**Hand-over note after the visit to a blood-testing laboratory**

They want a refrigerated, floor-standing laboratory centrifuge that a robot can load without staff. Laboratories order from our catalogue and cell builders place the machine themselves, so it must arrive complete. Plan for 200 a year.

- **Batch:** 80 capped blood tubes, bodies up to 15 mm across and 100 mm long, 25 g each when full. The gel must settle square to the tube's axis. At least 3,500 g at the tube's bottom, with full speed inside 2 minutes.
- **Robot:** it lifts straight up, at most 1 kg at a time. Its jaws close on a neck 9 mm across and 5 mm high under a 12 mm head. It needs a clear way in of 150 mm square from above, and each pick within 1 mm of its place. Access opens or shuts within 6 s.
- **Space:** 620 mm wide, 780 mm deep and 730 mm high. Nothing may rise above that height while the robot loads. Mass up to 185 kg with rotor.
- **Cold:** samples at 4 °C at full speed in a 23 °C room.
- **Connections:** 230 V single phase, 1,800 W, by a lead with a C13 connector; RS232; the cell's stop circuit.
- **Duty:** 30 runs a day, 300 days a year, for ten years. Worn parts may be changed.
- **Staff:** they open the chamber by hand for cleaning, with no more than 30 N, and must get samples out after a power cut.
- **Spills:** if every tube breaks, 0.8 litre must stay in the chamber.
- **Safety:** IEC 61010-1 and 61010-2-020. A rotor that fails at full speed stays inside, nobody reaches a turning rotor, and a badly unbalanced load stops the run.

The maker has machining, sheet-metal and assembly shops. Regular suppliers cover castings, forgings, pressings, plastics, rubber, extrusions, printed parts, heat treatment, plating, refrigeration and electronics.

**Design reasoning**

**Batch and rotor**

1. **Four racks of twenty.** Twenty tubes weigh 0.5 kg; an acetal rack with its grip post adds about 0.3 kg. Each lift is 0.8 kg. Two racks of forty would weigh 1.6 kg, over the robot's limit.

2. **Swinging buckets.** A fixed-angle rotor leaves the gel sloping. Buckets that hang at rest and swing out level give a nearly square gel and an upright rack to pick. Their pivots lie at radius 125 mm and the tube floors, swung out, at 194 mm. At 4,500 rpm (471 rad/s) that gives 471² × 0.194 / 9.81 = 4,390 g.

3. **60 kN a bucket.** Bucket, rack and tubes weigh about 1.6 kg at a mean radius of 165 mm: 1.6 × 0.165 × 471² = 59 kN. Two pins share it. Each has a 25 mm journal and a 21.5 mm neck: 30,000 N × 7.75 mm / 970 mm³ = 240 MPa. The neck's 1 mm radius about doubles that, to 480 MPa once a run; hardened 420 stainless yields at about 1,300.
   - The yoke is 42CrMo4, investment cast, machined all over and hardened. Milling it from solid would start from 296 × 296 × 50 mm, or 34 kg, and turn most of it into chips.
   - Buckets are milled from 7075-T6 and shot peened. Each ear runs into the cup in a 10 mm cove, because the load turns there.

**Letting the robot in**

4. **A sliding hatch.** Raising the whole lid by 65° lifts its front edge 578 × sin 65° = 524 mm. A 216 mm flap would stand at about 870 mm. Both break the height limit. A hatch that slides 195 mm forward inside the lid adds no height and clears a 168 mm square.

5. **Hatch drive.** The hatch weighs about 3.3 kg; friction and seal need some 13 N. A worm gear motor of 0.5 N m on a 15 mm pitch radius gives 33 N. At 38 mm/s the travel takes 5.1 s. A spring-returned solenoid bolt locks it.

6. **Indexing by the spindle motor.** An encoder of 4,096 steps on the shaft gives 0.19 mm a step at the pivots. The converter holds the position by current. The rotor turns only behind a shut and bolted hatch: even at 20 rpm the pivots would pass an open one at 2.1 × 0.125 = 0.26 m/s, within a hand's reach. Each further rack therefore costs 2 × 5.1 = 10 s, besides the quarter turn.

**Fitting it under the robot**

7. **Cooling below the chamber.** The compressor is 150 mm across at its narrowest; beside the chamber it would make the cabinet about 700 mm wide. Below, it fits between the base pan and a 4 mm load deck at 290 mm. Width follows from the centre: bowl radius 235, foam to 257, guard ring 260.5 to 266.5, housing outside at 277 mm. The swung buckets clear the bowl by 22 mm.

**A spindle that tolerates slightly unequal racks**

8. **Direct drive.** The loaded rotor has 0.33 kg m². The motor gives 2.3 N m rated and 3.5 peak; air drag is estimated at up to 1.3 N m at speed. At rated torque alone, 0.33 × 471 = 155 N m s over a net torque falling from 2.3 to 1.0 N m takes about 90 s.

9. **Bearings.** A 6204 runs below and a 6205 above. A wave spring of 80 N/mm, squeezed from 9.9 to 5.5 mm, lifts with 350 N, more than the rotor's 180 N.

10. **Soft mounts.** Three rubber mounts should put the whirls near 200 and 1,000 rpm, below running speed. A plunger switch trips after 1.5 mm of sway. The rotor sits on a 1:8 cone; a captive nut draws it down and jacks it off.

**Keeping a burst inside**

11. **Guard ring.** The rotor stores 0.5 × 0.33 × 471² = 37 kJ. A rolled and welded S355 ring, 6 mm thick and 291 mm high, surrounds the chamber. Clamps let it shift.

12. **Lid held at four points.** I allow 12 kN at each hook and hinge, and 30 kN on the hatch. Steel ties take the lid's load to the load deck, not the 2 mm housing: 12,000 / (20 × 5) = 120 MPa in the straight rear ones. The front ones are cranked by 20 mm, and bending may take them to yield there. Five-knuckle hinges halve the pin's span; the 8 mm pin sees 24.3 N m / 50.3 mm³ = 483 MPa, against a yield of 1,080 for class 12.9.

13. **Lock.** One motor turns an eccentric, and a bar links both hooks. The eccentric stops 10° past dead centre, so lid lift cannot open it. A 6 mm hexagon key turns it without power.

14. **Hand opening.** Two 400 N gas springs lift 45 N m against the lid's 51 N m, leaving 6 / 0.62 = 10 N at the handle.

**Cold, and wet**

15. **Cooling.** The bowl is spun from 1.2 mm stainless, with copper coil soldered on and foam cast round it. Air drag makes 1.3 × 471 = 612 W; the compressor is rated at 800 W. A 20 mm collar round the motor hole holds back about 2 litres.

**Making 200 a year**

- Frame, panels, lid and brackets: sheet, cut and folded without dedicated press tools. This asks for constant thickness and open corners.
- Shaft, pins, hub and end shields: turned; hard running surfaces are ground.
- Fascia: moulded ABS, because its rounded body carries bosses on the inside. It has a 3.5 mm wall and draft.
- Seals and boot: moulded rubber. Lid foam: die cut.
- Bought: motor parts, bearings, encoder, converter, refrigeration units, fans, gear motors, sensors, gas springs and fasteners.

**Wires and pipes**

- Except for those of the motor and the sensors round it, mains and control leads stay below the deck, outside the guard ring or inside the lid. The lid harness has a slack bow below the left hinge.
- No two sockets on the control board are alike.
- Both compressor pipes have a loop so that it can sway.
- Gates outside the firmware drop the drive for an open lid, STOP, the cell's circuit or imbalance. Hatch and lock get power only at standstill.

**Assembly and service**

1. Base pan with cooling and electrics, then posts and load deck.
2. Foamed chamber; braze and charge; guard ring.
3. Housing with locks and hinges, then fascia.
4. Motor, lowered through the bowl's floor. It comes out the same way without opening the cooling circuit.
5. Boot, seal, rotor, buckets and racks.
6. Lid, then lower panels and tests.

**Check against the brief**

- 80 tubes, 1 kg: met, at 0.8 kg a lift. Square gel: met only in each rack's middle row; missed in the others, by up to atan(37 / 194) = 11° at the tube's bottom and atan(37 / 144) = 14° half way up, about where the gel settles. Leaning the bores to suit would set tubes that touch at the top 15 × 194 / 94 = 31 mm apart at the bottom, too wide for 80 in these buckets. Before release the laboratory must accept the slope, or the rotor must change: narrower racks, in more buckets or farther out, have to be worked out, and the model doesn't have them. A 15 mm tube has 0.1 mm of play in its bore.
- 3,500 g: met, 4,390 g. Full speed in 2 minutes: about 90 s calculated; drag to be tested.
- Gripper neck: met, 9 × 5 mm under 12 mm. Way in: met, 168 mm square against 150. Hatch: met, 5.1 s calculated and 0.1 s for its bolt, against 6 s.
- Pick within 1 mm: missed at worst. Play of 0.5 mm between ear and fork, 0.5 mm between rack and bucket and the encoder's step of 0.19 mm make 1.2 mm; the mounts and hanging buckets add to that. Both plays must be made smaller before release, and the pick then tested.
- Size: met, about 558 × 704 × 655 mm over screws and sockets, against 620 × 780 × 730; no higher while loading. Behind the rear panel 780 − 697 = 83 mm is left for plugs. Mass: about 164 kg estimated, to be weighed.
- 4 °C: to be tested; the margin is under 200 W, less the heat through foam, lid and motor boot, which is still to be calculated.
- 230 V, 1,800 W: to be tested; the sum leaves only about 50 W for the transformer's losses. At speed (4.5 + 2.4 + 0.2 + 0.5) A × 230 V = 1,750 VA; the compressor rests during run-up. C14 inlet, RS232 and stop circuit: met. The mains lead and the release key aren't in the model yet; both must come with the machine.
- Ten years, 90,000 runs: the yoke's estimated life is 400,000. Buckets retire at 50,000, so one change is needed. No sum shows either figure yet: both fatigue lives, and that of the spindle bearings, have to be worked out and proved before release. If the cell swaps a rack at each opening, the hatch opens 4 × 90,000 = 360,000 times; how long its seal, rails, motor and bolt last is to be tested.
- Opening force: met with new gas springs, 10 N calculated, or 20 N with the hatch forward, against 30 N. They must be changed before they lose (30 − 20) × 0.62 / 45 = 14% of their lift. Power cut: met by the key.
- Nobody reaches a turning rotor: missed in one case. The key also works while the rotor turns, so staff must wait. Before the design is released, the key's hole must be kept blocked until standstill, also after a power cut. How a block can tell standstill without mains, and then free the hole, has to be worked out; the model has none. At the hatch the need is met: unless it is shut and bolted, the converter's safety card holds the rotor still.
- Spill: met, 2 litres against 0.8. There is no drain; it must be wiped out.
- IEC 61010, burst and interlocks: to be tested. After a crash the hinge necks, the hatch plate's wings, the front ties' bends and the lid's 6 mm U-bolts may have yielded. Whether 12 and 30 kN cover a burst, and how far these parts then give, must be calculated before the test.
- Imbalance stop: to be tested. I expect it at 10 to 20 g, so the cell must load matched racks.
- The propane circuit needs a leak and ignition assessment. A leak under the foam means a new chamber.

design.py (build123d, millimetres) builds the pieces and their assembly, and ends with product, the parts list, where each made piece names the folder of its shop programs. Its other words: bodies: what moves as one, the first standing still; joins: how the copies of a body hold; joints: a tree, each at 0 in the pose drawn; stops: copies that meet at the end of a range; loops: pins that close a linkage; couples: gears, screws, belts and cables; cables: drawn only; order: each copy with the way it comes from, and how far; show: about six seconds of the product at work; along: threaded on before the wire is fixed; bends: pressed aside as the other moves; yearly: how many are made in a year; spec: the ratings, loads, sizes and flows of such a product; drives: what moves each axis; tools: tool points with their payload. Part 1 of 5:

FILE: design.py
"""Refrigerated laboratory centrifuge that a robot loads through a sliding hatch in its lid."""

from functools import cache
from math import asin, atan2, copysign, cos, degrees, hypot, pi, radians, sin, sqrt, tan

from build123d import *


# Cabinet
HALF_W, HALF_D = 277, 295
BASE_Z, WAIST_Z, DECK_Z = 32, 290, 590
PANEL_T, HOUSING_T, SKIN_R = 1.5, 2, 1
SEAM = 0.5
PANEL_RETURN = 26
SLOT_L, SLOT_W, SLOT_PITCH = 60, 4, (65.5, 10.2)
FRONT_SLOTS = (0, 147.5, 7, 18)  # middle of the field along the panel, its height, columns, rows
SIDE_SLOTS = (85, 160, 5, 16)
VENT_SLOTS = (-183.5, 540.5, 2, 5)
REAR_SLOTS = (0, 137.5, 7, 14)
SIDE_SCREW_Y = (-240, -78, 84, 246)
END_SCREW_X = (-225, -75, 75, 225)
LOW_ROW, HIGH_ROW, WAIST_ROW = 41, 276, 302
SWITCH_Z = 273
KEY_SWITCH_X, KEY_SWITCH_CUT = 136, (24, 18)
MAINS_SWITCH_X, MAINS_SWITCH_CUT = 181, (46, 18)
SOCKET_Z = 238
INLET_X, INLET_CUT = -120, (27.5, 20)  # IEC 60320 C14
SERIAL_X, SERIAL_CUT = 180, (21, 12)  # nine-pin D-sub
SWITCH_DEPTH, SOCKET_DEPTH = 32, 22
FOOT_AT, FOOT_D, FOOT_H = (228, 245), 42, 20
CLEARANCE = {3: 3.4, 4: 4.5, 5: 5.5, 6: 6.6, 8: 9, 10: 11}
WASHER = {3: (3.2, 7, 0.5), 6: (6.4, 12, 1.6)}  # ISO 7089
CLINCH = {6: (8.7, 0.9, 11, 4), 8: (10.5, 1.4, 12.7, 5.5)}  # self-clinching nuts: hole, shank's length, body, its height

# Frame
FRAME_T, POST_T = 4, 3
FRAME_X, FRAME_Y = HALF_W - PANEL_T, HALF_D - PANEL_T
PAN_Z, FRAME_LIP = 58, 26
FRAME_END = HALF_W - PANEL_RETURN - 2  # the end flanges stop short of the side panels' returns
FRAME_WINDOWS = [(516, 498), (430, 524)]
POST_AT, POST_W, POST_LEG = (267, 264), 46, 25
POST_H = WAIST_Z - FRAME_T - PAN_Z
POST_HOLES = [(-15, -6.5), (-15, 6.5)]
LOAD_T, LOAD_LIP, LOAD_PLAY = 4, 32, 0.5  # the housing goes over the deck with this play a side, and a few newtons draw its walls in
LOAD_Z = WAIST_Z + LOAD_T
LOAD_WALL = HALF_D - HOUSING_T - LOAD_PLAY - LOAD_T  # the inside of its front and rear flange
TIE_W, TIE_T, TIE_SCREW_X, TIE_EDGE, TIE_FOOT_Z = 20, 5, 11, 11, 310  # a tie takes the 12 kN of each hook and hinge down to those flanges, on two M8
DECK_GROMMETS = [(240, -140), (-170, 240), (140, 10)]
WALL_GROMMET = (90, 500)
SERVICE_WINDOW = (110, 240, 400, 556)  # behind the fascia, one at each lock
LID_GROMMET = (-141, 250)
GROMMET_BORE, GROMMET_HOLE, GROMMET_FLANGE = 16, 20, 23
DECK_VENT_R, DECK_VENT_D, DECK_VENT_ANGLES = 175, 50, (105, 135, 165)  # the motor's air leaves through them, opposite its fan
HARNESS_CLIP_AT, HARNESS_D, CLIP_T, CLIP_SCREW = (60, 150), 6, 1.2, 11

# Fascia; depths count forward from the front wall
FASCIA_WALL, FASCIA_HALF_W, FASCIA_SIDE_DRAFT, FASCIA_DRAFT = 3.5, 275, 4, 2
APRON_DEPTH, APRON_CORNER, APRON_EDGE = 45, 40, 8
CONSOLE_SLOPE = 46.5
CONSOLE = dict(top=(28, 588), top_r=12, nose_z=496, nose_r=20, under=(45, 432), half_w=228, draft=6, edge=10)
EARS = dict(top=(10, 587), top_r=8, nose_z=497, nose_r=16, under=(26, 437), half_w=FASCIA_HALF_W, draft=FASCIA_SIDE_DRAFT, edge=6)
FASCIA_BOSSES = [(-190, 330), (190, 330), (-250, 566), (250, 566)]
KEYHOLE_D, KEYHOLE_SLOT, KEYHOLE_SLIDE, FASCIA_STUD = 11, 6.3, 9, (6, 4)  # the fascia hangs on four shoulder screws
BOSS_RECESS = FASCIA_STUD[1] - HOUSING_T
FASCIA_TAB_W, FASCIA_TAB_L, FASCIA_SCREW = 24, 20, 13  # one screw from below keeps it from sliding off
EAR_BLEND, CONSOLE_BLEND = 10, 5
RELEASE_D, INSERT_L = 8, 8
BEHIND = 10  # the fascia's bodies begin this far behind its rim

# Keypad; u runs to the right, v up the slope
KEYPAD_Z, KEYPAD_SIZE, KEYPAD_T = 549, (296, 86), 1.5
FILM_MARGIN, FILM_T, OVERLAY_T, KEY_RISE = 3, 0.5, 0.3, 0.5
KEYPAD_WINDOW = (280, 72)
KEY_SIZE, KEY_PITCH, KEY_BRIM, KEY_BRIM_T, KEY_PLAY = (23, 14), 33, 1.25, 1.5, 0.4
KEY_BASE = -KEY_BRIM_T - KEY_PLAY
KEYS = [(-111 + k * KEY_PITCH, -23) for k in range(6)] + [(125, 24), (125, 0)]
STOP_KEY = (125, -24)
KEY_BUTTON_D, KEY_BUTTON_H, KEY_TRAVEL = 3.5, 7, 0.25  # tactile switch
DISPLAY_AT, DISPLAY_WINDOW = (-29, 5), (192, 12)
KNOB_AT, KNOB_D, KNOB_H, KNOB_EDGE = (91, 4), 26, 12, 2
KNOB_BORES, KNOB_SCREW_Z, KNOB_HOLE = [(8, 3), (6, 9.5)], 6, 8.5
PANEL_BOARD, PANEL_BOARD_DROP = (272, 62), 8
PANEL_BOARD_HOLES = [(-94.5, -25), (-28.5, -25), (37.5, -25), (104, -25), (-120, 25), (-10, 25), (104, 25)]
PANEL_PLUG_AT = (60, 21)
BOARD_T = 1.6
BOARD_FACE = KEYPAD_T - PANEL_BOARD_DROP

# Lid
LID_X, LID_REAR, LID_Z, LID_TOP = 274, 281, 604, 654
LID_T, LID_RETURN, LID_OPEN = 1.5, 20, 65
LINER_T, LINER_LIP = 3, 30
LINER_Z = LID_Z + LID_T
LINER_TOP = LINER_Z + LINER_T
LID_SCREW_X, LID_SCREW_Y = 263, (-240, -80, 80, 240)
BACK_SCREW_X, BACK_SCREW_Z = (-220, 0, 220), 625
WINDOW_Y, BEZEL_D, BEZEL_SPIGOT, PANE_D, PANE_T = -18, 32, 28, 24, 2
HANDLE_X, HANDLE_Z, HANDLE_REACH, HANDLE_D, HANDLE_WALL, HANDLE_L, HANDLE_FOOT = 252, 619.5, 43, 18, 1.5, 460, 6
HANDLE_BLOCK_X, HANDLE_BLOCK_H, HANDLE_RECESS = (-42, 14), 30, 19
HANDLE_SLEEVE = 9  # a steel sleeve takes the screw's clamp off the plastic
HINGE_X, HINGE_Y, HINGE_Z = 183, 283, 597
HINGE_W, HINGE_LEAF, HINGE_T = 60, 40, 5
HINGE_PIN, KNUCKLE_R = 8, 6.5  # an ISO 7379 screw of class 12.9, greased, whose shoulder runs through all five knuckles
KNUCKLE_W, KNUCKLE_PLAY, KNUCKLE_GAP_Y, KNUCKLE_GAP_R = 14, 0.2, -12, 4.5  # the moving leaf has two knuckles, the fixed one three
HINGE_RISE = HINGE_Z - DECK_Z
HINGE_HOLES, COUNTERSINK = [(-18, -28), (18, -28)], 2.24 * 6
TANG_W, TANG_T, TANG_RELIEF = 56, 6, 1  # each leaf has a tang in line with the pin, so that the lid's lift does not peel it
FIXED_TANG_Y, FIXED_TANG_Z, MOVING_TANG_Z = LOAD_WALL - TIE_T - TANG_T, 572, 624  # the lower one's front, and the heights of their screws
BACKING_T, HINGE_BACKING_Y, LID_BACKING = 6, (-HINGE_LEAF, -12), (153, 252, 206, 270)  # tapped plates behind hinges and clevises
SPRING_X, SPRING_TOP_Y, SPRING_FOOT_Y, SPRING_PIN_L = 234, 233, 222, 20
SPRING_SLOT_Y, SPRING_SLOT = 244, (24, 48)
CLEVIS_W, CLEVIS_L, CLEVIS_FOOT, CLEVIS_GAP, CLEVIS_PIN_Z, CLEVIS_H, CLEVIS_CHEEK, CLEVIS_SCREW = 29, 52, 5, 10.6, 8.5, 15, 18, 20
SPRING_STROKE, SPRING_TUBE, SPRING_BODY, SPRING_ROD, SPRING_EYE, SPRING_EYE_T, SPRING_END = 120, 18, 178, 8, 16, 10, 20
SPRING_BORE, SPRING_GUIDE, SPRING_PISTON = 15, 8, 8
SPRING_RISE = LINER_Z - CLEVIS_PIN_Z - (LOAD_Z + CLEVIS_PIN_Z)
SPRING_SHUT = hypot(SPRING_RISE, SPRING_TOP_Y - SPRING_FOOT_Y)
SPRING_ARM = HINGE_Y - SPRING_TOP_Y  # the upper pin lies level with the hinge
SPRING_L = hypot(SPRING_RISE + SPRING_ARM * sin(radians(LID_OPEN)), HINGE_Y - SPRING_ARM * cos(radians(LID_OPEN)) - SPRING_FOOT_Y)  # right out, they stop the lid
LID_FOAM_T, TRACK_FOAM_T, HATCH_FOAM_T = 8, 4, 10  # closed-cell sheet on the cold side of the lid's hollow
LID_FOAM, LID_FOAM_TONGUE = (258, -245, 204), (200, -258)  # half width, front and rear edge; the same between the strikers
FOAM_SCREWS = [(x, y) for x in (-152, 152) for y in (-208, -60, 75)] + [(-207, -47), (-137, -242), (-86, -242)]
RETAINER_D, RETAINER_FLANGE = 8, (16, 1.5)  # on those screws; they keep the foam on the liner when it is wet

# Hatch
HATCH_Y, HATCH_RECESS, HATCH_RECESS_R = 132, (200, 204), 30
THROAT, THROAT_R, THROAT_RIM, THROAT_T = 168, 20, 14, 6
THROAT_SCREWS = [(x * (THROAT + THROAT_RIM) / 2, HATCH_Y + y) for x in (-1, 1) for y in (-50, 50)]
HATCH_SIZE, HATCH_TRAVEL = (212, 216), 195
HATCH_Z, HATCH_TOP, HATCH_PLATE_T, HATCH_WING = 613.5, 650.5, 4, 118.7
HATCH_RIB, HATCH_RIB_T, HATCH_FOAM_W, HATCH_FOAM_PITCH = (202, 70, 28), 3, 58, 68  # a channel from rail to rail, with foam in and beside it
HATCH_SEAL_H, HATCH_SEAL_SIZE, HATCH_SEAL_R, HATCH_SEAL_LEAN = 5.6, 197, 16, 5  # a lip that the hatch bends down to 5 with about 3 N; the foot's inside
HATCH_PLAY = 0.3  # between plate and cover
HATCH_SCREW_X, HATCH_SCREW_Z = 60, 632
DRIVE_Y = HATCH_Y - HATCH_TRAVEL / 2  # the middle of the rails, where pinion and bolt stand
RAIL_X, RAIL_W, RAIL_H, RAIL_L, RAIL_GROOVE, KEEPER_T = 107, 26, 22, 414, (12, HATCH_PLATE_T + 0.3), 5
RAIL_SCREW_X, RAIL_SCREW_Y = 17, range(-168, 169, 48)
BOLT_Z, BOLT_D, BOLT_STROKE, HATCH_SENSOR_Y, SENSOR_L = 624, 6, 6, 200, 35
MODULE, PINION_TEETH, BACKLASH = 1, 30, 0.15
PINION_X, PINION_Z, PINION_FACE, PINION_HUB, PINION_H, PINION_SCREW_Z = 151, 638, 5, 16, 11.5, 8
GEAR_RACK_Z, GEAR_RACK_T, GEAR_RACK_SCREWS, GEAR_RACK_GAPS = 638.5, 8, (-80, 0, 80), 67
GEAR_RACK_PITCH_LINE = PINION_X - MODULE * PINION_TEETH / 2 - HATCH_SIZE[0] / 2
BRACKET_T = 2
HATCH_MOTOR_Z, HATCH_MOTOR_L, HATCH_MOTOR_HOLES = 634, 68, [(x, y) for x in (-9, 9) for y in (-25, 8)]
HATCH_BRACKET_FEET = [(32, -22), (32, 6)]
STOP_PAD, STOP_PAD_Z, STOP_SCREWS = 3, 638, [(-80, 12), (80, 12)]
STOP_PLATE, STOP_PLATE_T, STOP_PLATE_Z = (44, 12), 1, 621
SOLENOID_X, SOLENOID_SIZE, SOLENOID_HOLES, BOLT_L = -156, (40, 26), (-12, 12), 64.5
JUNCTION_AT, JUNCTION_SIZE, JUNCTION_HOLES = (-196, 170), (24, 44, 28), [(0, -28), (0, 28)]

# Lid lock; hook sizes count from its pivot. Each hook bears 12 kN
LOCK_X, LOCK_Y, LOCK_Z = 213, -260, 542
LOCK_SCREW_X, STRIKER_SLOT = 25, (9, 24)
LOCK_GAP, LOCK_PLATE_X, LOCK_PLATE_LOW, LOCK_FRONT_LOW, LOCK_PLATE_T = 47, (-50, 45), -62, -11, 3  # a channel that carries the hook's pin at both ends
LOCK_PLATE_Y = LOCK_Y + LOCK_GAP / 2
LOCK_BACK = LOCK_PLATE_Y + LOCK_PLATE_T
ECCENTRIC_AT, ECCENTRIC_D, ECCENTRIC_THROW, ECCENTRIC_L, RELEASE_KEY = (16, -27), 26, 7.5, 20, 6
ECCENTRIC_Y, RELEASE_DEPTH, ECCENTRIC_SCREW_Z = -243, 7, 6
FLAG_R, FLAG_W, FLAG_T, FLAG_SCREWS = 26, 10, 2, [(11, -7), (11, 7)]  # a finger on the eccentric, whose edge meets its sensor's axis at dead centre
HOOK_T, HOOK_PIN, HOOK_THREAD, HOOK_GRIP, HOOK_SHANK, HOOK_NOSE, HOOK_LUG = 5, 12, 10, 26, (5.5, 23.5), (-8.5, 14), (-17, -28)
HOOK_FLAT, HOOK_RAMP = 4.5, 3  # the flat runs so far past the striker's middle: over the hook's last 10 degrees the lid's lift cannot turn it
HOOK_FINGER = (-44, -4, 8)  # its tip, lower and upper edge: the left one covers one sensor when locked, and the other when released
HOOK_SENSOR_R, LOCKED_ANGLE, RELEASED_ANGLE, SENSOR_GAP = 38, 180, 146, 1.5
HOOK_Y, HOOK_SLEEVE = LOCK_Y + HOOK_T / 2, (LOCK_GAP - HOOK_T) / 2 - 0.2  # back of the hook
HOOK_SHIM, TIE_SLEEVE, TIE_EYE, TIE_BENDS = (12, 18, 1), 14.7, 26, (522, 328)  # the tie hangs on the pin beside the hook; the heights of its two bends
TIE_Y = HOOK_Y - HOOK_T - HOOK_SHIM[2] - 0.2  # back of its eye
HOOK_SWING = degrees(asin(ECCENTRIC_THROW / hypot(*ECCENTRIC_AT)))  # to each side of the middle
HOOK_SLOT_ANGLE = degrees(atan2(ECCENTRIC_AT[1], ECCENTRIC_AT[0])) + HOOK_SWING
LOCK_TURN = 228  # from released, as drawn, to locked; at both, the end of the hook's slot stops the eccentric 10 degrees past dead centre
STRIKER_D, STRIKER_R, STRIKER_LEG, STRIKER_THREAD, THIN_NUT_T = 6, 8, 45, 20, 3.2  # a U-bolt; its nuts set how hard the lid is drawn on its seal
STRIKER_Z = LOCK_Z + HOOK_GRIP + sqrt((STRIKER_R - STRIKER_D / 2) ** 2 - (HOOK_T / 2) ** 2)  # middle of its bow, in which the hook's edges lie
STRIKER_SENSOR = (0, 34)  # it sees the striker's straight leg at 1.2 once the lid lies on its seal, and stands 0.2 behind the slot that guides it
TIE_BAR_W, TIE_BAR_T, TIE_BAR_PIN, TIE_BAR_SLEEVE = 14, 3, 12, 8.5  # it passes in front of the left tie
LOCK_MOTOR_OFFSET, LOCK_MOTOR_RING, LOCK_MOTOR_L = 7, 31, 62
LOCK_JUNCTION_AT = (170, 365)  # inside the front wall

# Chamber
SPINDLE_Y = 10
BOWL_R, BOWL_T, BOWL_FLOOR, BOWL_CORNER, BOWL_FLANGE, BOWL_LIP_R, BOWL_HOLE_R = 235, 1.2, 366, 45, 250, 4, 102  # the motor lifts out through the hole
BOWL_TOP = DECK_Z - HOUSING_T
COLLAR_H, SKIRT_T, SKIRT_GAP, SKIRT_CLAMP = 20, 2.5, 3, (9, 0.6)  # behind the collar round that hole the bowl holds 2 litres; the boot's skirt is clamped on it
COLLAR_R = BOWL_HOLE_R + BOWL_T
SEAL_R, SEAL_MOUTH_R, SEAL_SQUEEZE = 250, 228, 2.2
CHAMBER_SENSOR_R, PROBE_HOLE, PICKUP_R, BOOT_STRETCH, BOOT_NECK_R, BOOT_WAIST_R = 136, 4.2, 42, 1, 44.5, 72
COIL_D, COIL_WALL, COIL_Z, COIL_PITCH, COIL_TURNS = 8, 1, 418, 22, 7
COIL_R = BOWL_R + BOWL_T + COIL_D / 2 + 0.05
COIL_BEND_R, COIL_IN_X, COIL_OUT_X, COIL_END_Z = 26, 40, -70, 232
FOAM_R, FOAM_FLOOR, FOAM_SKIRT_R, FOAM_HOLE_R, FOAM_POCKET = 257, 345, 225, 108, 10
FOAM_LEAD_IN = (4, 10)  # for the guard ring
DOWEL_R, DOWEL_ANGLES, DOWEL_D, DOWEL_L = 241, (30, 150, 270), 8, 20  # they stand in the deck and centre the chamber
LAGGING_BORE, LAGGING_D, REDUCER_L = 10.1, 22, 16  # foam tube on the cold pipes
RING_R, RING_T, RING_H = 260.5, 6, 291  # 3.5 clear of the foam all round
RING_SLOT = (30, 8)
CLAMP_SIZE, CLAMP_T, CLAMP_SCREW_R, CLAMP_SPACER = (33, 24), 6, 282, 12
CLAMP_ANGLES = (45, 135, 225, 315)

# Spindle motor
MOUNT_R, MOUNT_ANGLES, MOUNT_H = 85, (90, 210, 330), 30  # on these the drive whirls at about 200 and 1000 rpm, and runs above both
MOTOR_PLATE_D, MOTOR_PLATE_T, MOTOR_HOLE_D = 200, 6, 136
MOTOR_PLATE_Z = LOAD_Z + MOUNT_H
MOTOR_MOUNT, COMPRESSOR_MOUNT = (30, MOUNT_H, 8, 20), (20, 15, 6, 18)  # diameter, height, thread, stud
STACK_D, STACK_BORE, STACK_Z, STACK_L, WINDING_L = 120, 70, 334, 60, 22
SHIELD_FLANGE_D, SHIELD_FLANGE_T, SHIELD_D, SHIELD_BORE, SHIELD_BOSS, SHIELD_SPIGOT = 150, 8, 124, 112, 70, 4
LOWER_SHIELD = dict(floor=25, bearing=(20, 47, 14), fit=0.01, seat=19.5, lip_d=28, end=48, roof=66, vents=range(0, 360, 60))  # depths from the stack; seat H7
UPPER_SHIELD = dict(floor=25.2, bearing=(25, 52, 15), fit=-0.025, seat=14.8, lip_d=44, end=47, roof=31, vents=range(30, 360, 60))  # seat N7
ENCODER_ROOM, SHIELD_VENT_R, SHIELD_VENT_D, SHIELD_TAP_R, TIE_R = 72, 46, 14, 30, 68
BEARING_CAP_T, CAP_ANGLES, PICKUP_ANGLES, PICKUP_T, PICKUP_SEAT = 3, (0, 120, 240), (60, 180, 300), 10, 6.8
PRELOAD_SPRING = (39.5, 46.5, 0.6, 3, 3.5)  # bore, outside, wire, turns, waves a turn; it lifts with 350 N, 170 more than the loaded rotor weighs
PRELOAD_ROOM = LOWER_SHIELD["seat"] - LOWER_SHIELD["bearing"][2]  # 3.7 short of solid; half a millimetre in the stack's length makes 40 N
CIRCLIP_GROOVE, CIRCLIP_SLOT, CIRCLIP_T, CIRCLIP_LAND = 23.9, 1.3, 1.2, 3  # DIN 471, 25 x 1.2
LOWER_BEARING_Z = STACK_Z - LOWER_SHIELD["floor"] - LOWER_SHIELD["bearing"][2]
CIRCLIP_Z = STACK_Z + STACK_L + UPPER_SHIELD["floor"] + UPPER_SHIELD["seat"]
UPPER_BEARING_Z = CIRCLIP_Z - UPPER_SHIELD["bearing"][2]  # it stands 0.2 out of its seat, so that the cap clamps it
MOTOR_BOTTOM, MOTOR_TOP = STACK_Z - LOWER_SHIELD["end"], STACK_Z + STACK_L + UPPER_SHIELD["end"]
SHAFT_Z, SHAFT_TOP, SHAFT_STUB, SHAFT_BODY, SHAFT_COLLAR = 266, 550, 12, 30, 34
CONE_Z, CONE_D, CONE_TAPER, CONE_L, DOG_Z, DOG_D, NUT_THREAD, NUT_THREAD_L = 468, 24, 1 / 8, 40, 461, 6, 12, 24
DOG_SLOT, DOG_SLOT_Z = DOG_D + 0.1, DOG_Z + DOG_D / 2 + 1
CAGE_Z, CAGE_L = STACK_Z - 8, STACK_L + 16  # with its end rings
SNUBBER_D, SNUBBER_T, SNUBBER_H = 129, 4, 22  # a rubber band in the lower shield meets the deck after 3.5 mm of sway, when the plate has moved 2.7
SNUBBER_Z = (WAIST_Z + LOAD_Z - SNUBBER_H) / 2
PLUNGER_SWITCH, PLUNGER_BUSH, PLUNGER_D, PLUNGER_REACH, PLUNGER_TRAVEL = (-13, 36, 17.5, 24), (12, 16), 8, 22.2, 5.9  # body: ends, width, depth
IMBALANCE_GAP, IMBALANCE_SETTING = 1.1, 6  # the switch trips 0.4 further on: in the second whirl, at 10 to 20 g of imbalance. Slots set the gap
IMBALANCE_AT = (0, SPINDLE_Y - MOTOR_PLATE_D / 2 - IMBALANCE_GAP - PLUNGER_REACH)
IMBALANCE_H, IMBALANCE_T, IMBALANCE_FEET = MOUNT_H + MOTOR_PLATE_T / 2, 3, [(-10, 17), (10, 17)]  # its bracket
MOTOR_FAN_R, MOTOR_FAN_ANGLE, MOTOR_FAN_SIZE, MOTOR_FAN_T, MOTOR_FAN_D, MOTOR_FAN_HOLES = 160, 315, 92, 25, 88, 82.5  # under the load deck

# Rotor; at 4500 rpm a bucket with its rack and 0.5 kg of tubes pulls with 60 kN. The controller counts the runs, and retires the buckets at 50,000 and the yoke at 400,000
PIVOT_R, PIVOT_Z, TUBE_FLOOR_R = 125, 515, 194
YOKE_T, YOKE_HUB, YOKE_ARM, FORK_GAP, PRONG_OUT, PRONG_TIP, FORK_NOTCH, FORK_HOLE_R, FORK_HOLE_D = 38, 28, 16, 66, 96, 148, 107, 126, 11
YOKE_Z = PIVOT_Z - YOKE_T / 2
FORK_RISE, FORK_R, FORK_BLEND = 6, 116, 5  # beyond that radius the forks stand out of both faces, and leave 14 round each pin
HUB_Z, HUB_SKIRT, HUB_FLANGE, HUB_FLANGE_T, HUB_SPIGOT, HUB_SCREW_R = 455, 44, 70, 8, 30, 28
SPOT_FACE = 1
HUB_SEAT_Z = YOKE_Z + SPOT_FACE
CAP_D, CAP_H, CAP_BRIM, CAP_SCREW_R = 48, 9, 5, 19.5
NUT_FLANGE, NUT_FLANGE_T, NUT_D, NUT_H, NUT_FLATS, NUT_FLATS_H = 24, 4, 18, 26, 15, 12
TRUNNION_D, TRUNNION_SHANK, TRUNNION_L = 25, 22, 10
TRUNNION_FIT = 0.06  # more than the 0.046 that its bore stretches at full speed, so that it does not fret
UNDERCUT, UNDERCUT_R, TRUNNION_MOUTH = 0.3, 1, 0.8  # at the pin's shoulder, and the chamfer of its hole
BUCKET_OUT, BUCKET_IN, BUCKET_RIM, BUCKET_FLOOR_T, BUCKET_FLOOR_R, BUCKET_CHAMFER = 111, 99, -12, 10, 5, 7
EAR_OUT, EAR_R, EAR_BASE, EAR_ROOT, EAR_LOW, EAR_FLAT, TAB_W, TAB_TOP = 65.5, 32, 42, 11, -32, 24, 20, 14
EAR_COVE = EAR_OUT - BUCKET_OUT / 2  # the ear's whole step runs out into the cup's wall in one radius
SLOT_FLOOR, SLOT_ROOT, SLOT_LOW = 53.5, 3, -52  # the pin's slot runs through the cove on into the wall, and ends in a radius
RACK_FLATS, RACK_CORNER, RACK_H, BORE_D, BORE_DEPTH, BORE_PITCH = 98, 11, 46, 15.1, 43, 18.5
BORE_MOUTH = 0.6  # a chamfer leads the tube in, and a half sphere centres and carries its bottom
RACK_Z = -(TUBE_FLOOR_R - PIVOT_R) - (RACK_H - BORE_DEPTH)  # below the pivot
BUCKET_BOTTOM, BUCKET_CORNER, POCKET_CORNER = RACK_Z - BUCKET_FLOOR_T, 16, 10.5
RACK_BORES = [(i * BORE_PITCH, j * BORE_PITCH) for i in range(-2, 3) for j in range(-2, 3) if 0 < abs(i) + abs(j) < 4]
RACK_HOLES, RACK_HOLE_D = [(i * BORE_PITCH / 2, j * BORE_PITCH / 2) for i in (-3, -1, 1, 3) for j in (-3, -1, 1, 3) if abs(i) + abs(j) > 2], 7  # they lighten it
GRIP_D, GRIP_H, GRIP_THREAD, GRIP_GROOVE = 12, 75, 20, (66, 71)  # the groove lies above the caps of 100 mm tubes

# Cooling base; each unit: its middle on the pan, its size, and its screws from that middle
CONDENSER_Y, CONDENSER_SIZE = -258, (400, 50, 192)
SHROUD_DEPTH, FAN_SIZE, FAN_T, FAN_D, FAN_HOLE = 30, 180, 60, 170, 76
FAN_Z, FAN_SCREWS, GUARD_T = PAN_Z + CONDENSER_SIZE[2] / 2, [(x * FAN_HOLE, z * FAN_HOLE) for x in (-1, 1) for z in (-1, 1)], 1.6
SHROUD_Y = CONDENSER_Y + CONDENSER_SIZE[1] / 2
SHROUD_SCREWS = [(x, z) for x in (-190, 190) for z in (-70, 70)]
CONDENSER_FEET = [(way * x, y) for way in (-1, 1) for x, y in ((208, -278), (194, -221))]
COMPRESSOR_AT, COMPRESSOR_SIZE, COMPRESSOR_FEET = (100, 140), (180, 150, 168), [(x, y) for x in (-105, 105) for y in (-35, 35)]
UNITS = {
    "Transformer": ((-170, -80), (150, 110, 140), [(x, y) for x in (-55, 55) for y in (-63, 63)]),
    "Converter": ((-190, 110), (100, 160, 140), [(x, y) for x in (-35, 35) for y in (-88, 88)]),
    "Brake resistor": ((-40, -60), (40, 130, 22), [(0, -73), (0, 73)]),
    "Power supply": ((120, -60), (97, 129, 30), [(0, -72), (0, 72)]),
    "Mains filter": ((-120, 250), (70, 45, 35), [(-43, 0), (43, 0)]),
    "Cooling relay": ((-75, 165), (45, 45, 26), [(0, -30), (0, 30)]),
    "Terminal block": ((-75, 70), (36, 60, 32), [(0, -38), (0, 38)]),
}
CONTROL_AT, CONTROL_BOARD, STANDOFF = (224, -55, 150), (200, 110), 8  # face of its bracket; the board looks at the right panel
CONTROL_HOLES = [(u, way * v) for u, v in ((-94, 49), (0, 34), (94, 49)) for way in (-1, 1)]
CONTROL_FEET, CONTROL_WINDOW = [(14, -88), (14, 88)], (-74, 74, 9, 27)
PLUG_ROW = 46
PLUGS = {  # JST series, ways and place on the control board; no two are alike, so that a lead fits its own socket only
    "lid": ("PHD", 12, 72, PLUG_ROW), "motor fan": ("XH", 2, 45, PLUG_ROW), "rotor code": ("PH", 4, 26, PLUG_ROW), "imbalance": ("PH", 2, 10, PLUG_ROW),
    "chamber": ("PH", 3, -10, PLUG_ROW), "panel": ("PHD", 8, -30, PLUG_ROW), "lock": ("PHD", 10, -72, PLUG_ROW),
    "serial": ("PH", 6, 68, -PLUG_ROW), "converter": ("XH", 8, 40, -PLUG_ROW), "relay": ("XH", 3, 14, -PLUG_ROW), "supply": ("XH", 4, -25, -PLUG_ROW), "key switch": ("PH", 5, -62, -PLUG_ROW),
}
JST = {"XH": (2.5, 1, 11, 6), "PH": (2, 1, 8, 4.8), "PHD": (2, 2, 10, 5.6)}  # pitch, rows, reach and height; side entry
PIPE_PLUG = 10  # how far one pipe enters the next
TAIL_Y = SPINDLE_Y + COIL_R
CONDENSER_IN, CONDENSER_OUT = (214, -212, 225), (214, -185, 95)  # mouths of the stubs
DISCHARGE, SUCTION = (178, 72, 215), (20, 205, 175)
DISCHARGE_Z, SUCTION_Z, CAPILLARY_Z, DRIER_L = 270, 232, 200, 85
DISCHARGE_LOOP, SUCTION_LOOP = (185, (-150, -85), 160), (5, 272, 100)  # x, y and lowest z of the loops that let the compressor sway
PIPES = {  # diameter, wall, bend radius, corners
    "discharge": (6, 1, 18, [(*CONDENSER_IN[:2], CONDENSER_IN[2] - PIPE_PLUG), (*CONDENSER_IN[:2], DISCHARGE_Z),
                             *[(DISCHARGE_LOOP[0], y, z) for y, way in zip(DISCHARGE_LOOP[1], (1, -1)) for z in (DISCHARGE_Z, DISCHARGE_LOOP[2])[::way]],
                             (*DISCHARGE[:2], DISCHARGE_Z), (*DISCHARGE[:2], DISCHARGE[2] - PIPE_PLUG)]),
    "suction": (10, 0.95, 24, [(*SUCTION[:2], SUCTION[2] - PIPE_PLUG), (*SUCTION[:2], SUCTION_Z), (*SUCTION_LOOP[:2], SUCTION_Z), SUCTION_LOOP,
                               (COIL_OUT_X, TAIL_Y, SUCTION_LOOP[2]), (COIL_OUT_X, TAIL_Y, COIL_END_Z + PIPE_PLUG)]),
    "capillary": (2, 0.5, 10, [(*CONDENSER_OUT[:2], CONDENSER_OUT[2] + DRIER_L - 2 * PIPE_PLUG), (*CONDENSER_OUT[:2], CAPILLARY_Z), (CONDENSER_OUT[0], TAIL_Y, CAPILLARY_Z),
                               (COIL_IN_X, TAIL_Y, CAPILLARY_Z), (COIL_IN_X, TAIL_Y, COIL_END_Z - 8)]),  # it passes 3 to 3.6 g/s, about 900 W
}

CUT = Mode.SUBTRACT
UP, DOWN, RIGHT, LEFT, REAR, FRONT = (0, 0, 1), (0, 0, -1), (1, 0, 0), (-1, 0, 0), (0, 1, 0), (0, -1, 0)

# Earthing: each painted cover has a welded stud, and each wire a screw of its own in bare metal
EARTH_STUDS = {  # place on the inside, and the way that the stud points
    "Front grille": ((-226, PANEL_T - HALF_D, 250), REAR), "Left panel": ((PANEL_T - HALF_W, -200, 200), RIGHT), "Right panel": ((HALF_W - PANEL_T, -200, 200), LEFT),
    "Rear panel": ((60, HALF_D - PANEL_T, SOCKET_Z), FRONT), "Housing": ((-120, HALF_D - HOUSING_T, 400), FRONT),
}
PAN_EARTHS = {  # place, and the way that the tag points
    "Mains inlet": ((-205, 270), RIGHT), "Front grille": ((-226, -175), FRONT), "Left panel": ((-252, -175), FRONT), "Right panel": ((252, -175), FRONT), "Rear panel": ((60, 240), REAR),
}
DECK_EARTHS = {"Housing": ((-105, 195), REAR), "Lid": ((-170, 150), REAR)}  # under the load deck
LID_EARTH = (218, 222)  # in the left backing plate
TAG_T, TAG_L, TAG_BARREL, WASHER_T, STUD_FLANGE_T, STUD_L, STUD_NUT_T = 0.8, 18, 5, 0.9, 1, 12, 3.2


# ---------------------------------------------------------------- sketch and feature helpers
def corner_arcs(points):
    """Start, middle and end of the arc at each corner (x, y, radius) of a closed outline."""
    arcs = []
    for a, b, c in zip(points[-1:] + points, points, points[1:] + points[:1]):
        at, r = Vector(*b[:2]), b[2] if len(b) > 2 else 0
        u, v = (Vector(*a[:2]) - at).normalized(), (Vector(*c[:2]) - at).normalized()
        half = radians(u.get_angle(v)) / 2
        arcs.append((at + u * r / tan(half), at + (u + v).normalized() * (r / sin(half) - r), at + v * r / tan(half)) if r else (at, None, at))
    return arcs


def outline(points):
    """A face through corners (x, y), or (x, y, radius) where they are rounded."""
    arcs, edges = corner_arcs(list(points)), []
    for (start, middle, end), following in zip(arcs, arcs[1:] + arcs[:1]):
        if middle is not None:
            edges.append(Edge.make_three_point_arc(start, middle, end))
        if (following[0] - end).length > 1e-6:
            edges.append(Edge.make_line(end, following[0]))
    return Face(Wire(edges))


def oblong(x0, x1, y0, y1, r=0):
    return outline([(x0, y0, r), (x1, y0, r), (x1, y1, r), (x0, y1, r)])


def centred(size, r=0, at=(0, 0)):
    return oblong(at[0] - size[0] / 2, at[0] + size[0] / 2, at[1] - size[1] / 2, at[1] + size[1] / 2, r)


def disc(d, at=(0, 0)):
    return Face(Wire.make_circle(d / 2, Plane(origin=(*at, 0))))


def oval(size, at=(0, 0)):
    """Four tangent arcs."""
    a, b = size[0] / 2, size[1] / 2
    small = 0.7 * b
    large = ((a - small) ** 2 + b * b - small * small) / (2 * (b - small))
    x, y = polar(small, degrees(atan2(large - b, a - small)), (a - small, 0))
    arcs = [((x, -y), (a, 0), (x, y)), ((x, y), (0, b), (-x, y)), ((-x, y), (-a, 0), (-x, -y)), ((-x, -y), (0, -b), (x, -y))]
    return Face(Wire([Edge.make_three_point_arc(*shifted(arc, at)) for arc in arcs]))


def polar(r, angle, about=(0, 0)):
    return about[0] + r * cos(radians(angle)), about[1] + r * sin(radians(angle))


def regular(sides, flats, r=0):
    """A polygon with a flat toward +x."""
    return outline([(*polar(flats / 2 / cos(pi / sides), (k + 0.5) * 360 / sides), r) for k in range(sides)])


def beside(points, gap):
    """The open path moved to its left by gap, and the way that it turns at each point (+1: left)."""
    ways = [(Vector(*b[:2]) - Vector(*a[:2])).normalized() for a, b in zip(points, points[1:])]
    moved = []
    for p, u, v in zip(points, ways[:1] + ways, ways + ways[-1:]):
        shift = Vector(-u.Y - v.Y, u.X + v.X) * (gap / (1 + u.dot(v)))
        turn = u.cross(v).Z
        moved.append((p[0] + shift.X, p[1] + shift.Y, (turn > 1e-9) - (turn < -1e-9)))
    return moved


def folded(points, t, r):
    """Section of a bent sheet: the metal lies left of the path, and each bend has the inside radius r."""
    inner = beside(points, t)
    return outline([(*p, {1: r + t, -1: r, 0: 0}[q[2]]) for p, q in zip(points, inner)] + [(x, y, {1: r, -1: r + t, 0: 0}[turn]) for x, y, turn in inner[::-1]])


def pad(sketches, axis, start, end, mode=Mode.ADD):
    """Extrudes sketches, drawn in the other two coordinates, from start to end along the axis."""
    plane = {"X": Plane.YZ.offset(start), "Y": Plane.XZ.offset(-start), "Z": Plane.XY.offset(start)}[axis]
    faces = [plane * face for face in (sketches if isinstance(sketches, list) else [sketches])]
    extrude(faces, end - start, dir=getattr(Axis, axis).direction, mode=mode)


def holes(d, places, axis, start, end):
    pad([disc(d, at) for at in places], axis, start, end, CUT)


def turned(points, mode=Mode.ADD):
    """Revolves an outline of (radius, z) about the z axis."""
    revolve(Plane.XZ * outline(points), Axis.Z, mode=mode)


def tray(x, y, face, lip, t, r, relief=0, end=None):
    """A plate of half sizes x and y with its outer face at z = face and four flanges that end at z = lip; those at the ends reach to x = end."""
    for axis, across, along in (("Y", x, y - r - t - relief), ("X", y, end or x - r - t - relief)):
        path = [(-across, lip), (-across, face), (across, face), (across, lip)]
        pad(folded(path if lip > face else path[::-1], t, r), axis, -along, along)


def close_corners(x, y, face, lip, t, r):
    """Draws a tray's flanges on into its corners: the sides lap the ends."""
    top = face + (r + t + SEAM) * (1 if lip > face else -1)
    pad([oblong(s * x, s * (x - t), -y, y) for s in (-1, 1)] + [oblong(t + 0.2 - x, x - t - 0.2, s * y, s * (y - t)) for s in (-1, 1)], "Z", top, lip)


def slot_middles(field):
    u, z, columns, rows = field
    return [(u + (i - (columns - 1) / 2) * SLOT_PITCH[0], z + (j - (rows - 1) / 2) * SLOT_PITCH[1]) for i in range(columns) for j in range(rows)]


def slots(field):
    return [centred((SLOT_L, SLOT_W), SLOT_W / 2, at) for at in slot_middles(field)]


def grid(us, vs):
    return [(u, v) for u in us for v in vs]


def both(value):
    return -value, value


def shifted(places, by):
    return [(x + by[0], y + by[1]) for x, y in places]


def round_spindle(r, angles):
    return [polar(r, a, (0, SPINDLE_Y)) for a in angles]


def seat(at, way, x=None):
    """A place whose z axis points along way."""
    return Plane(origin=at, z_dir=way, x_dir=x or ((0, 1, 0) if way[0] else (1, 0, 0))).location


def level(places, z, way=UP):
    return [seat((x, y, z), way) for x, y in places]


def facing(places, y, way=FRONT):
    return [seat((x, y, z), way) for x, z in places]


def flanking(places, x, way):
    return [seat((x, y, z), way) for y, z in places]


def console_depth(z, lump=CONSOLE):
    return lump["top"][0] + (lump["top"][1] - z) / tan(radians(CONSOLE_SLOPE))


KEYPAD = Plane(origin=(0, -HALF_D - console_depth(KEYPAD_Z), KEYPAD_Z), x_dir=(1, 0, 0), z_dir=(0, -sin(radians(CONSOLE_SLOPE)), cos(radians(CONSOLE_SLOPE))))
RELEASE_AT = (LOCK_X + ECCENTRIC_AT[0], LOCK_Z + ECCENTRIC_AT[1])
CAM_ANGLE = HOOK_SLOT_ANGLE - HOOK_SWING - LOCK_TURN / 2
CAM_AT = polar(ECCENTRIC_THROW, CAM_ANGLE, ECCENTRIC_AT)
HOOK_TURN = degrees(atan2(CAM_AT[1], CAM_AT[0])) - HOOK_SLOT_ANGLE
LUG_AT = polar(hypot(*HOOK_LUG), degrees(atan2(HOOK_LUG[1], HOOK_LUG[0])) + HOOK_TURN)
HINGE_SCREWS = [at for x in both(HINGE_X) for at in shifted(HINGE_HOLES, (x, HINGE_Y))]
LOCK_TIE_SCREWS = [(x + dx, TIE_FOOT_Z) for x in both(LOCK_X) for dx in both(TIE_SCREW_X)]
HINGE_TIE_SCREWS, FIXED_TANG_SCREWS, MOVING_TANG_SCREWS = ([(x + dx, z) for x in both(HINGE_X) for dx in both(TIE_SCREW_X)] for z in (TIE_FOOT_Z, FIXED_TANG_Z, MOVING_TANG_Z))
LOCK_SCREWS = [(x + dx, LOCK_Y) for x in both(LOCK_X) for dx in both(LOCK_SCREW_X)]
POST_PLACES = [Location((sx * POST_AT[0], y, PAN_Z), (0, 0, 90 - 90 * sx)) for sx in (-1, 1) for y in both(POST_AT[1])]
POST_SCREWS = [(sx * (POST_AT[0] + dx), y + dy) for sx in (-1, 1) for y in both(POST_AT[1]) for dx, dy in POST_HOLES]
UNIT_SCREWS = [at for middle, _, feet in UNITS.values() for at in shifted(feet, middle)] + CONDENSER_FEET + shifted(CONTROL_FEET, CONTROL_AT)
CLIP_SCREW_AT = (HARNESS_CLIP_AT[0], HARNESS_CLIP_AT[1] + CLIP_SCREW)
STOP_Y = (HATCH_Y - HATCH_SIZE[1] / 2 - HATCH_TRAVEL - STOP_PAD, HATCH_Y + HATCH_SIZE[1] / 2 + STOP_PAD)
RAIL_SCREWS = grid(both(RAIL_X + RAIL_SCREW_X), [DRIVE_Y + y for y in RAIL_SCREW_Y])
LINER_FEET = ([(x, y + way * dy) for y, way in zip(STOP_Y, (-1, 1)) for x, dy in STOP_SCREWS] + shifted(HATCH_BRACKET_FEET, (PINION_X, DRIVE_Y))
              + shifted(JUNCTION_HOLES, JUNCTION_AT))
STRIKER_LEGS = grid(both(LOCK_X), (LOCK_Y - STRIKER_R, LOCK_Y + STRIKER_R))
LOCKED_SENSOR, RELEASED_SENSOR = polar(HOOK_SENSOR_R, LOCKED_ANGLE), polar(HOOK_SENSOR_R, RELEASED_ANGLE)
FLAG_SENSOR = polar(FLAG_R, HOOK_SLOT_ANGLE + 90 + degrees(asin(FLAG_W / 2 / FLAG_R)), ECCENTRIC_AT)
LOCK_JUNCTION_SCREWS = shifted([at[::-1] for at in JUNCTION_HOLES], LOCK_JUNCTION_AT)
FASCIA_FLOOR = Location((0, -HALF_D, WAIST_Z), (-FASCIA_DRAFT, 0, 0))
MOTOR_FAN_AT = polar(MOTOR_FAN_R, MOTOR_FAN_ANGLE, (0, SPINDLE_Y))
MOTOR_FAN_SCREWS = grid(both(MOTOR_FAN_HOLES / 2), both(MOTOR_FAN_HOLES / 2))
LOCK_MOTOR_HOLES = [polar(LOCK_MOTOR_RING / 2, a, (ECCENTRIC_AT[0], ECCENTRIC_AT[1] - LOCK_MOTOR_OFFSET)) for a in (30, 150, 270)]


def clevis_screws(y):
    return grid(both(SPRING_X), (y - CLEVIS_SCREW, y + CLEVIS_SCREW))


# ---------------------------------------------------------------- skin
def end_panel(field):
    """The flat panel between the returns of the side panels, its outside at y = 0."""
    half = HALF_W - PANEL_RETURN - 2 * SEAM
    pad(oblong(-half, half, BASE_Z, WAIST_Z - SEAM), "Y", 0, PANEL_T)
    pad(slots(field), "Y", 0, PANEL_T, CUT)
    holes(CLEARANCE[4], grid(END_SCREW_X, (LOW_ROW, HIGH_ROW)), "Y", 0, PANEL_T)


def make_front_grille():
    with BuildPart() as panel:
        end_panel(FRONT_SLOTS)
        pad([centred(KEY_SWITCH_CUT, at=(KEY_SWITCH_X, SWITCH_Z)), centred(MAINS_SWITCH_CUT, at=(MAINS_SWITCH_X, SWITCH_Z))], "Y", 0, PANEL_T, CUT)
    return panel.part


def make_rear_panel():
    with BuildPart() as panel:
        end_panel(REAR_SLOTS)
        pad([centred(INLET_CUT, at=(INLET_X, SOCKET_Z)), centred(SERIAL_CUT, at=(SERIAL_X, SOCKET_Z))], "Y", 0, PANEL_T, CUT)
    return panel.part


def make_right_panel():
    with BuildPart() as panel:
        pad(folded([(-PANEL_RETURN, -HALF_D), (0, -HALF_D), (0, HALF_D), (-PANEL_RETURN, HALF_D)], PANEL_T, SKIN_R), "Z", BASE_Z, WAIST_Z - SEAM)
        pad(slots(SIDE_SLOTS), "X", -PANEL_T, 0, CUT)
        holes(CLEARANCE[4], grid(SIDE_SCREW_Y, (LOW_ROW, HIGH_ROW)), "X", -PANEL_T, 0)
    return panel.part


def make_left_panel():
    return mirror(make_right_panel(), Plane.YZ)

def keyhole(at):
    x, z = at
    return (disc(KEYHOLE_D, (x + KEYHOLE_SLIDE, z)) + oblong(x - KEYHOLE_SLOT / 2, x + KEYHOLE_SLIDE + KEYHOLE_SLOT / 2, z - KEYHOLE_SLOT / 2, z + KEYHOLE_SLOT / 2, KEYHOLE_SLOT / 2)).face()


def fascia_screw_hole(d, shift=0):
    with Locations(Pos(0, shift, 0) * FASCIA_FLOOR * Pos(0, -FASCIA_SCREW, FASCIA_WALL)):
        Cylinder(d / 2, 4 * FASCIA_WALL, mode=CUT)


def make_housing():
    under = DECK_Z - HOUSING_T
    with BuildPart() as housing:
        tray(HALF_W, HALF_D, DECK_Z, WAIST_Z, HOUSING_T, SKIN_R)
        close_corners(HALF_W, HALF_D, DECK_Z, WAIST_Z, HOUSING_T, SKIN_R)
        # deck: chamber mouth, strikers, gas springs, hinges, lid harness
        holes(2 * BOWL_R, [(0, SPINDLE_Y)], "Z", under, DECK_Z)
        pad([centred(STRIKER_SLOT, STRIKER_SLOT[0] / 4, (x, LOCK_Y)) for x in both(LOCK_X)], "Z", under, DECK_Z, CUT)
        pad([centred(SPRING_SLOT, 5, (x, SPRING_SLOT_Y)) for x in both(SPRING_X)], "Z", under, DECK_Z, CUT)
        holes(CLEARANCE[5], LOCK_SCREWS, "Z", under, DECK_Z)
        holes(CLEARANCE[6], HINGE_SCREWS, "Z", under, DECK_Z)
        pad([centred((TANG_W + 2, TANG_T + 1), 1, (x, FIXED_TANG_Y + TANG_T / 2)) for x in both(HINGE_X)], "Z", under, DECK_Z, CUT)
        holes(GROMMET_HOLE, [LID_GROMMET], "Z", under, DECK_Z)
        # sides and rear
        pad(slots(VENT_SLOTS), "X", -HALF_W, HALF_W, CUT)
        holes(CLEARANCE[4], grid(SIDE_SCREW_Y, [WAIST_ROW]), "X", -HALF_W, HALF_W)
        holes(CLEARANCE[4], grid(END_SCREW_X, [WAIST_ROW]), "Y", 0, HALF_D)
        holes(CLEARANCE[8], HINGE_TIE_SCREWS, "Y", 0, HALF_D)
        # front wall, behind the fascia
        holes(CLEARANCE[8], LOCK_TIE_SCREWS, "Y", -HALF_D, 0)
        x0, x1, z0, z1 = SERVICE_WINDOW
        pad([oblong(s * x0, s * x1, z0, z1, 10) for s in (-1, 1)] + [keyhole(at) for at in FASCIA_BOSSES], "Y", -HALF_D, 0, CUT)
        holes(GROMMET_HOLE, [WALL_GROMMET], "Y", -HALF_D, 0)
        holes(3, LOCK_JUNCTION_SCREWS, "Y", -HALF_D, 0)
        # tab on the fascia's floor
        root, rise = WAIST_Z + 4 * FASCIA_WALL, tan(radians(FASCIA_DRAFT))
        tab = [(depth - HALF_D, WAIST_Z + FASCIA_WALL - depth * rise) for depth in (-FASCIA_TAB_L, HOUSING_T)]
        pad(oblong(*both(FASCIA_TAB_W / 2 + HOUSING_T), WAIST_Z, root), "Y", -HALF_D, 0, CUT)
        pad(folded(tab + [(HOUSING_T - HALF_D, root)], HOUSING_T, SKIN_R), "X", *both(FASCIA_TAB_W / 2))
        fascia_screw_hole(4)
    return housing.part


def inset(points, wall):
    """An open path that turns left only, moved inward by wall, its radii smaller by as much."""
    return [(x, y, p[2] - wall if len(p) > 2 else 0) for p, (x, y, _) in zip(points, beside(points, wall))]


def fascia_plan(half_w, draft, depth, wall, corner=0):
    lean = tan(radians(draft))
    back, front = half_w + BEHIND * lean, half_w - depth * lean
    radius = (corner,) if corner else ()
    return outline(inset([(-back, BEHIND), (-front, -depth, *radius), (front, -depth, *radius), (back, BEHIND)], wall))


def fascia_lump(lump, wall):
    """The console or the pair of ears: a wedge with a round nose and rounded flanks."""
    (top_d, top_z), (under_d, under_z), nose_z = lump["top"], lump["under"], lump["nose_z"]
    nose_d = console_depth(nose_z, lump)
    low_z = under_z - (under_d + BEHIND) * (nose_z - under_z) / (nose_d - under_d)
    side = [(BEHIND, top_z + (top_d + BEHIND) * tan(radians(FASCIA_DRAFT))), (-top_d, top_z, lump["top_r"]), (-nose_d, nose_z, lump["nose_r"]), (BEHIND, low_z)]
    with BuildPart() as body:
        pad(outline(inset(side, wall)), "X", -HALF_W - BEHIND, HALF_W + BEHIND)
        pad(fascia_plan(lump["half_w"], lump["draft"], 2 * nose_d, wall), "Z", WAIST_Z, LID_TOP, Mode.INTERSECT)
        flanks = body.faces().sort_by(Axis.X)
        fillet([e for face in (flanks[0], flanks[-1]) for e in face.edges() if e.center().Y < 0], lump["edge"] - wall)
    return body.part


def fascia_apron(wall):
    rise = tan(radians(FASCIA_DRAFT))
    floor, top = WAIST_Z + wall, EARS["nose_z"] - 20
    with BuildPart() as body:
        pad(fascia_plan(FASCIA_HALF_W, FASCIA_SIDE_DRAFT, APRON_DEPTH, wall, APRON_CORNER), "Z", WAIST_Z - BEHIND, top)
        pad(outline([(2 * BEHIND, floor - 2 * BEHIND * rise), (-100, floor + 100 * rise), (-100, 0), (2 * BEHIND, 0)]), "X", -HALF_W - BEHIND, HALF_W + BEHIND, CUT)
        fillet([e for e in body.faces().sort_by(Axis.Z)[0].edges() if e.center().Y < BEHIND / 2], APRON_EDGE - wall)
    return body.part


@cache
def fascia_body(wall):
    """The fascia's outside, or with its wall the room within; the rim lies at y = 0."""
    with BuildPart() as body:
        add(fascia_lump(EARS, wall))
        add(fascia_apron(wall))
        fillet([e for e in body.edges(Select.NEW).sort_by(Axis.X) if e.center().Y < -BEHIND], EAR_BLEND + wall)
        add(fascia_lump(CONSOLE, wall))
        fillet([e for e in body.edges(Select.NEW).sort_by(Axis.X) if e.center().Y < BEHIND - 0.1], CONSOLE_BLEND + wall)
        split(bisect_by=Plane.XZ, keep=Keep.TOP)
    return body.part


def fascia_openings():
    """The keypad's window and the hole for the release key, both drawn out along y."""
    height = KEYPAD_WINDOW[1] * sin(radians(CONSOLE_SLOPE))
    with BuildPart() as openings:
        extrude(Plane.XZ.offset(120) * centred((KEYPAD_WINDOW[0] + 2, height + 2), 3, (0, KEYPAD_Z - 1)), 110, dir=(0, 1, 0), taper=1)
        pad(disc(RELEASE_D, RELEASE_AT), "Y", -120, -10)
    return openings.part


def fascia_bosses():
    """Cored down to the wall, each with the seat of a heat-set insert."""
    standing = dict(align=(Align.CENTER, Align.CENTER, Align.MIN))
    with BuildPart() as bosses:
        with Locations(*facing(FASCIA_BOSSES, -BOSS_RECESS)):
            Cone(4.6, 5.6, 70, **standing)
        add(fascia_lump(EARS, FASCIA_WALL / 2) + fascia_apron(FASCIA_WALL / 2), mode=Mode.INTERSECT)
    with BuildPart() as pins:
        with Locations(*facing(FASCIA_BOSSES, -BOSS_RECESS)):
            Cylinder(3, INSERT_L, **standing)
            Cone(2.95, 1.7, 70, **standing)
        add(fascia_body(FASCIA_WALL), mode=Mode.INTERSECT)
    return bosses.part - pins.part


def moulded_fascia():
    with BuildPart() as fascia:
        add(fascia_body(0))
        add(fascia_body(FASCIA_WALL), mode=CUT)
        add(fascia_bosses())
        add(fascia_openings(), mode=CUT)
    return fascia.part


def make_fascia():
    with BuildPart() as fascia:
        add(moulded_fascia())
        fascia_screw_hole(CLEARANCE[4], HALF_D)
    return fascia.part


def keypad_openings(t):
    pad([oval([s + 2 * KEY_PLAY for s in KEY_SIZE], at) for at in KEYS + [STOP_KEY]], "Z", 0, t, CUT)
    pad(centred(DISPLAY_WINDOW, 1, DISPLAY_AT), "Z", 0, t, CUT)
    holes(KNOB_HOLE, [KNOB_AT], "Z", 0, t)


def make_keypad_plate():
    with BuildPart() as plate:
        pad(centred(KEYPAD_SIZE, 2), "Z", 0, KEYPAD_T)
        keypad_openings(KEYPAD_T)
        holes(4.2, PANEL_BOARD_HOLES, "Z", 0, KEYPAD_T)  # M3 clinch standoffs
    return plate.part


def make_keypad_film():
    with BuildPart() as film:
        pad(centred([s - 2 * FILM_MARGIN for s in KEYPAD_SIZE], 1), "Z", 0, FILM_T)
        keypad_openings(FILM_T)
    return film.part


def key_pillows(z):
    """One embossed oval over each key, from the height z."""
    flank = 2 * KEY_RISE
    extrude([Plane.XY.offset(z) * oval([s + 2 * flank for s in KEY_SIZE], at) for at in KEYS + [STOP_KEY]], KEY_RISE, dir=UP, taper=degrees(atan2(flank, KEY_RISE)))


def overlay_face(z):
    """All that lies under the overlay's face at the height z."""
    with BuildPart() as form:
        pad(centred([s - 2 * FILM_MARGIN for s in KEYPAD_SIZE], 1), "Z", -1, z)
        key_pillows(z)
    return form.part


def make_keypad_overlay():
    """Clear, and unbroken over keys and display, so that the keypad can be wiped."""
    with BuildPart() as overlay:
        add(overlay_face(OVERLAY_T))
        add(overlay_face(0), mode=CUT)
        holes(KNOB_HOLE, [KNOB_AT], "Z", 0, OVERLAY_T)
    return overlay.part


def make_key():  # a plunger under each embossed key
    with BuildPart() as key:
        extrude(Plane.XY.offset(KEY_BASE) * oval([s + 2 * KEY_BRIM for s in KEY_SIZE]), KEY_BRIM_T, taper=2)
        extrude(Plane.XY.offset(-KEY_PLAY) * oval(KEY_SIZE), KEY_PLAY + KEYPAD_T + FILM_T + KEY_RISE, taper=2)
        fillet(key.faces().sort_by(Axis.Z)[-1].edges(), 0.4)
        holes(KEY_BUTTON_D - 0.08, [(0, 0)], "Z", KEY_BASE, BOARD_FACE + KEY_BUTTON_H)  # pressed on the switch's button; the brim keeps it captive
    return key.part


def make_knob():
    with BuildPart() as knob:
        turned([(0, 0), (KNOB_D / 2, 0), (KNOB_D / 2, KNOB_H, KNOB_EDGE), (0, KNOB_H)])
        for d, depth in KNOB_BORES:
            holes(d, [(0, 0)], "Z", 0, depth)
        holes(3, [(0, KNOB_SCREW_Z)], "X", 0, KNOB_D / 2)  # M3 set screw
    return knob.part


def make_lid_shell():
    bend, inner = SKIN_R + LID_T, LID_X - LID_RETURN
    with BuildPart() as shell:
        pad(folded([(inner, LID_Z), (LID_X, LID_Z), (LID_X, LID_TOP), (-LID_X, LID_TOP), (-LID_X, LID_Z), (-inner, LID_Z)], LID_T, SKIN_R), "Y", bend - HALF_D, LID_REAR)
        pad(folded([(0, LID_TOP), (-HALF_D, LID_TOP), (-HALF_D, LID_Z)], LID_T, SKIN_R), "X", bend - LID_X, LID_X - bend)
        corners = [oblong(s * LID_X, s * (LID_X - LID_T), -HALF_D, 0) for s in (-1, 1)] + [oblong(LID_T + 0.2 - LID_X, LID_X - LID_T - 0.2, -HALF_D, LID_T - HALF_D)]
        pad(corners, "Z", LID_Z + bend + 1, LID_TOP - bend - SEAM)
        pad(centred(HATCH_RECESS, HATCH_RECESS_R, (0, HATCH_Y)), "Z", LID_TOP - LID_T, LID_TOP, CUT)
        holes(BEZEL_SPIGOT + 0.2, [(0, WINDOW_Y)], "Z", LID_TOP - LID_T, LID_TOP)
        holes(CLEARANCE[6], grid(both(HANDLE_X), [HANDLE_Z]), "Y", -HALF_D, 0)
        holes(CLEARANCE[3], grid(both(LID_SCREW_X), LID_SCREW_Y), "Z", LID_Z, LINER_Z)
    return shell.part


def make_lid_sill():  # the rim's front is a strip of its own, since the brake cannot fold returns on adjoining walls
    with BuildPart() as sill:
        pad(oblong(*both(LID_X - LID_RETURN - SEAM), LID_T + SEAM - HALF_D, LID_RETURN - HALF_D), "Z", 0, LID_T)
    return sill.part


def make_lid_back():
    half, inner = LID_X - LID_T - 0.2, LID_X - LID_RETURN - 0.3
    with BuildPart() as back:
        pad(folded([(LID_REAR - LID_RETURN, LID_Z), (LID_REAR, LID_Z), (LID_REAR, LID_Z + 10)], LID_T, SKIN_R), "X", -inner, inner)
        pad(oblong(-half, half, LID_Z + SKIN_R + LID_T + 1, LID_TOP - LID_T - 0.5), "Y", LID_REAR - LID_T, LID_REAR)
        pad([oblong(x - HINGE_W / 2, x + HINGE_W / 2, HINGE_Y - HINGE_LEAF, LID_REAR - 10) for x in both(HINGE_X)], "Z", LID_Z, LINER_Z)
        holes(CLEARANCE[6], HINGE_SCREWS, "Z", LID_Z, LINER_Z)
        holes(CLEARANCE[3], grid(BACK_SCREW_X, [BACK_SCREW_Z]), "Y", 0, LID_REAR)
        holes(CLEARANCE[8], MOVING_TANG_SCREWS, "Y", 0, LID_REAR)
    return back.part
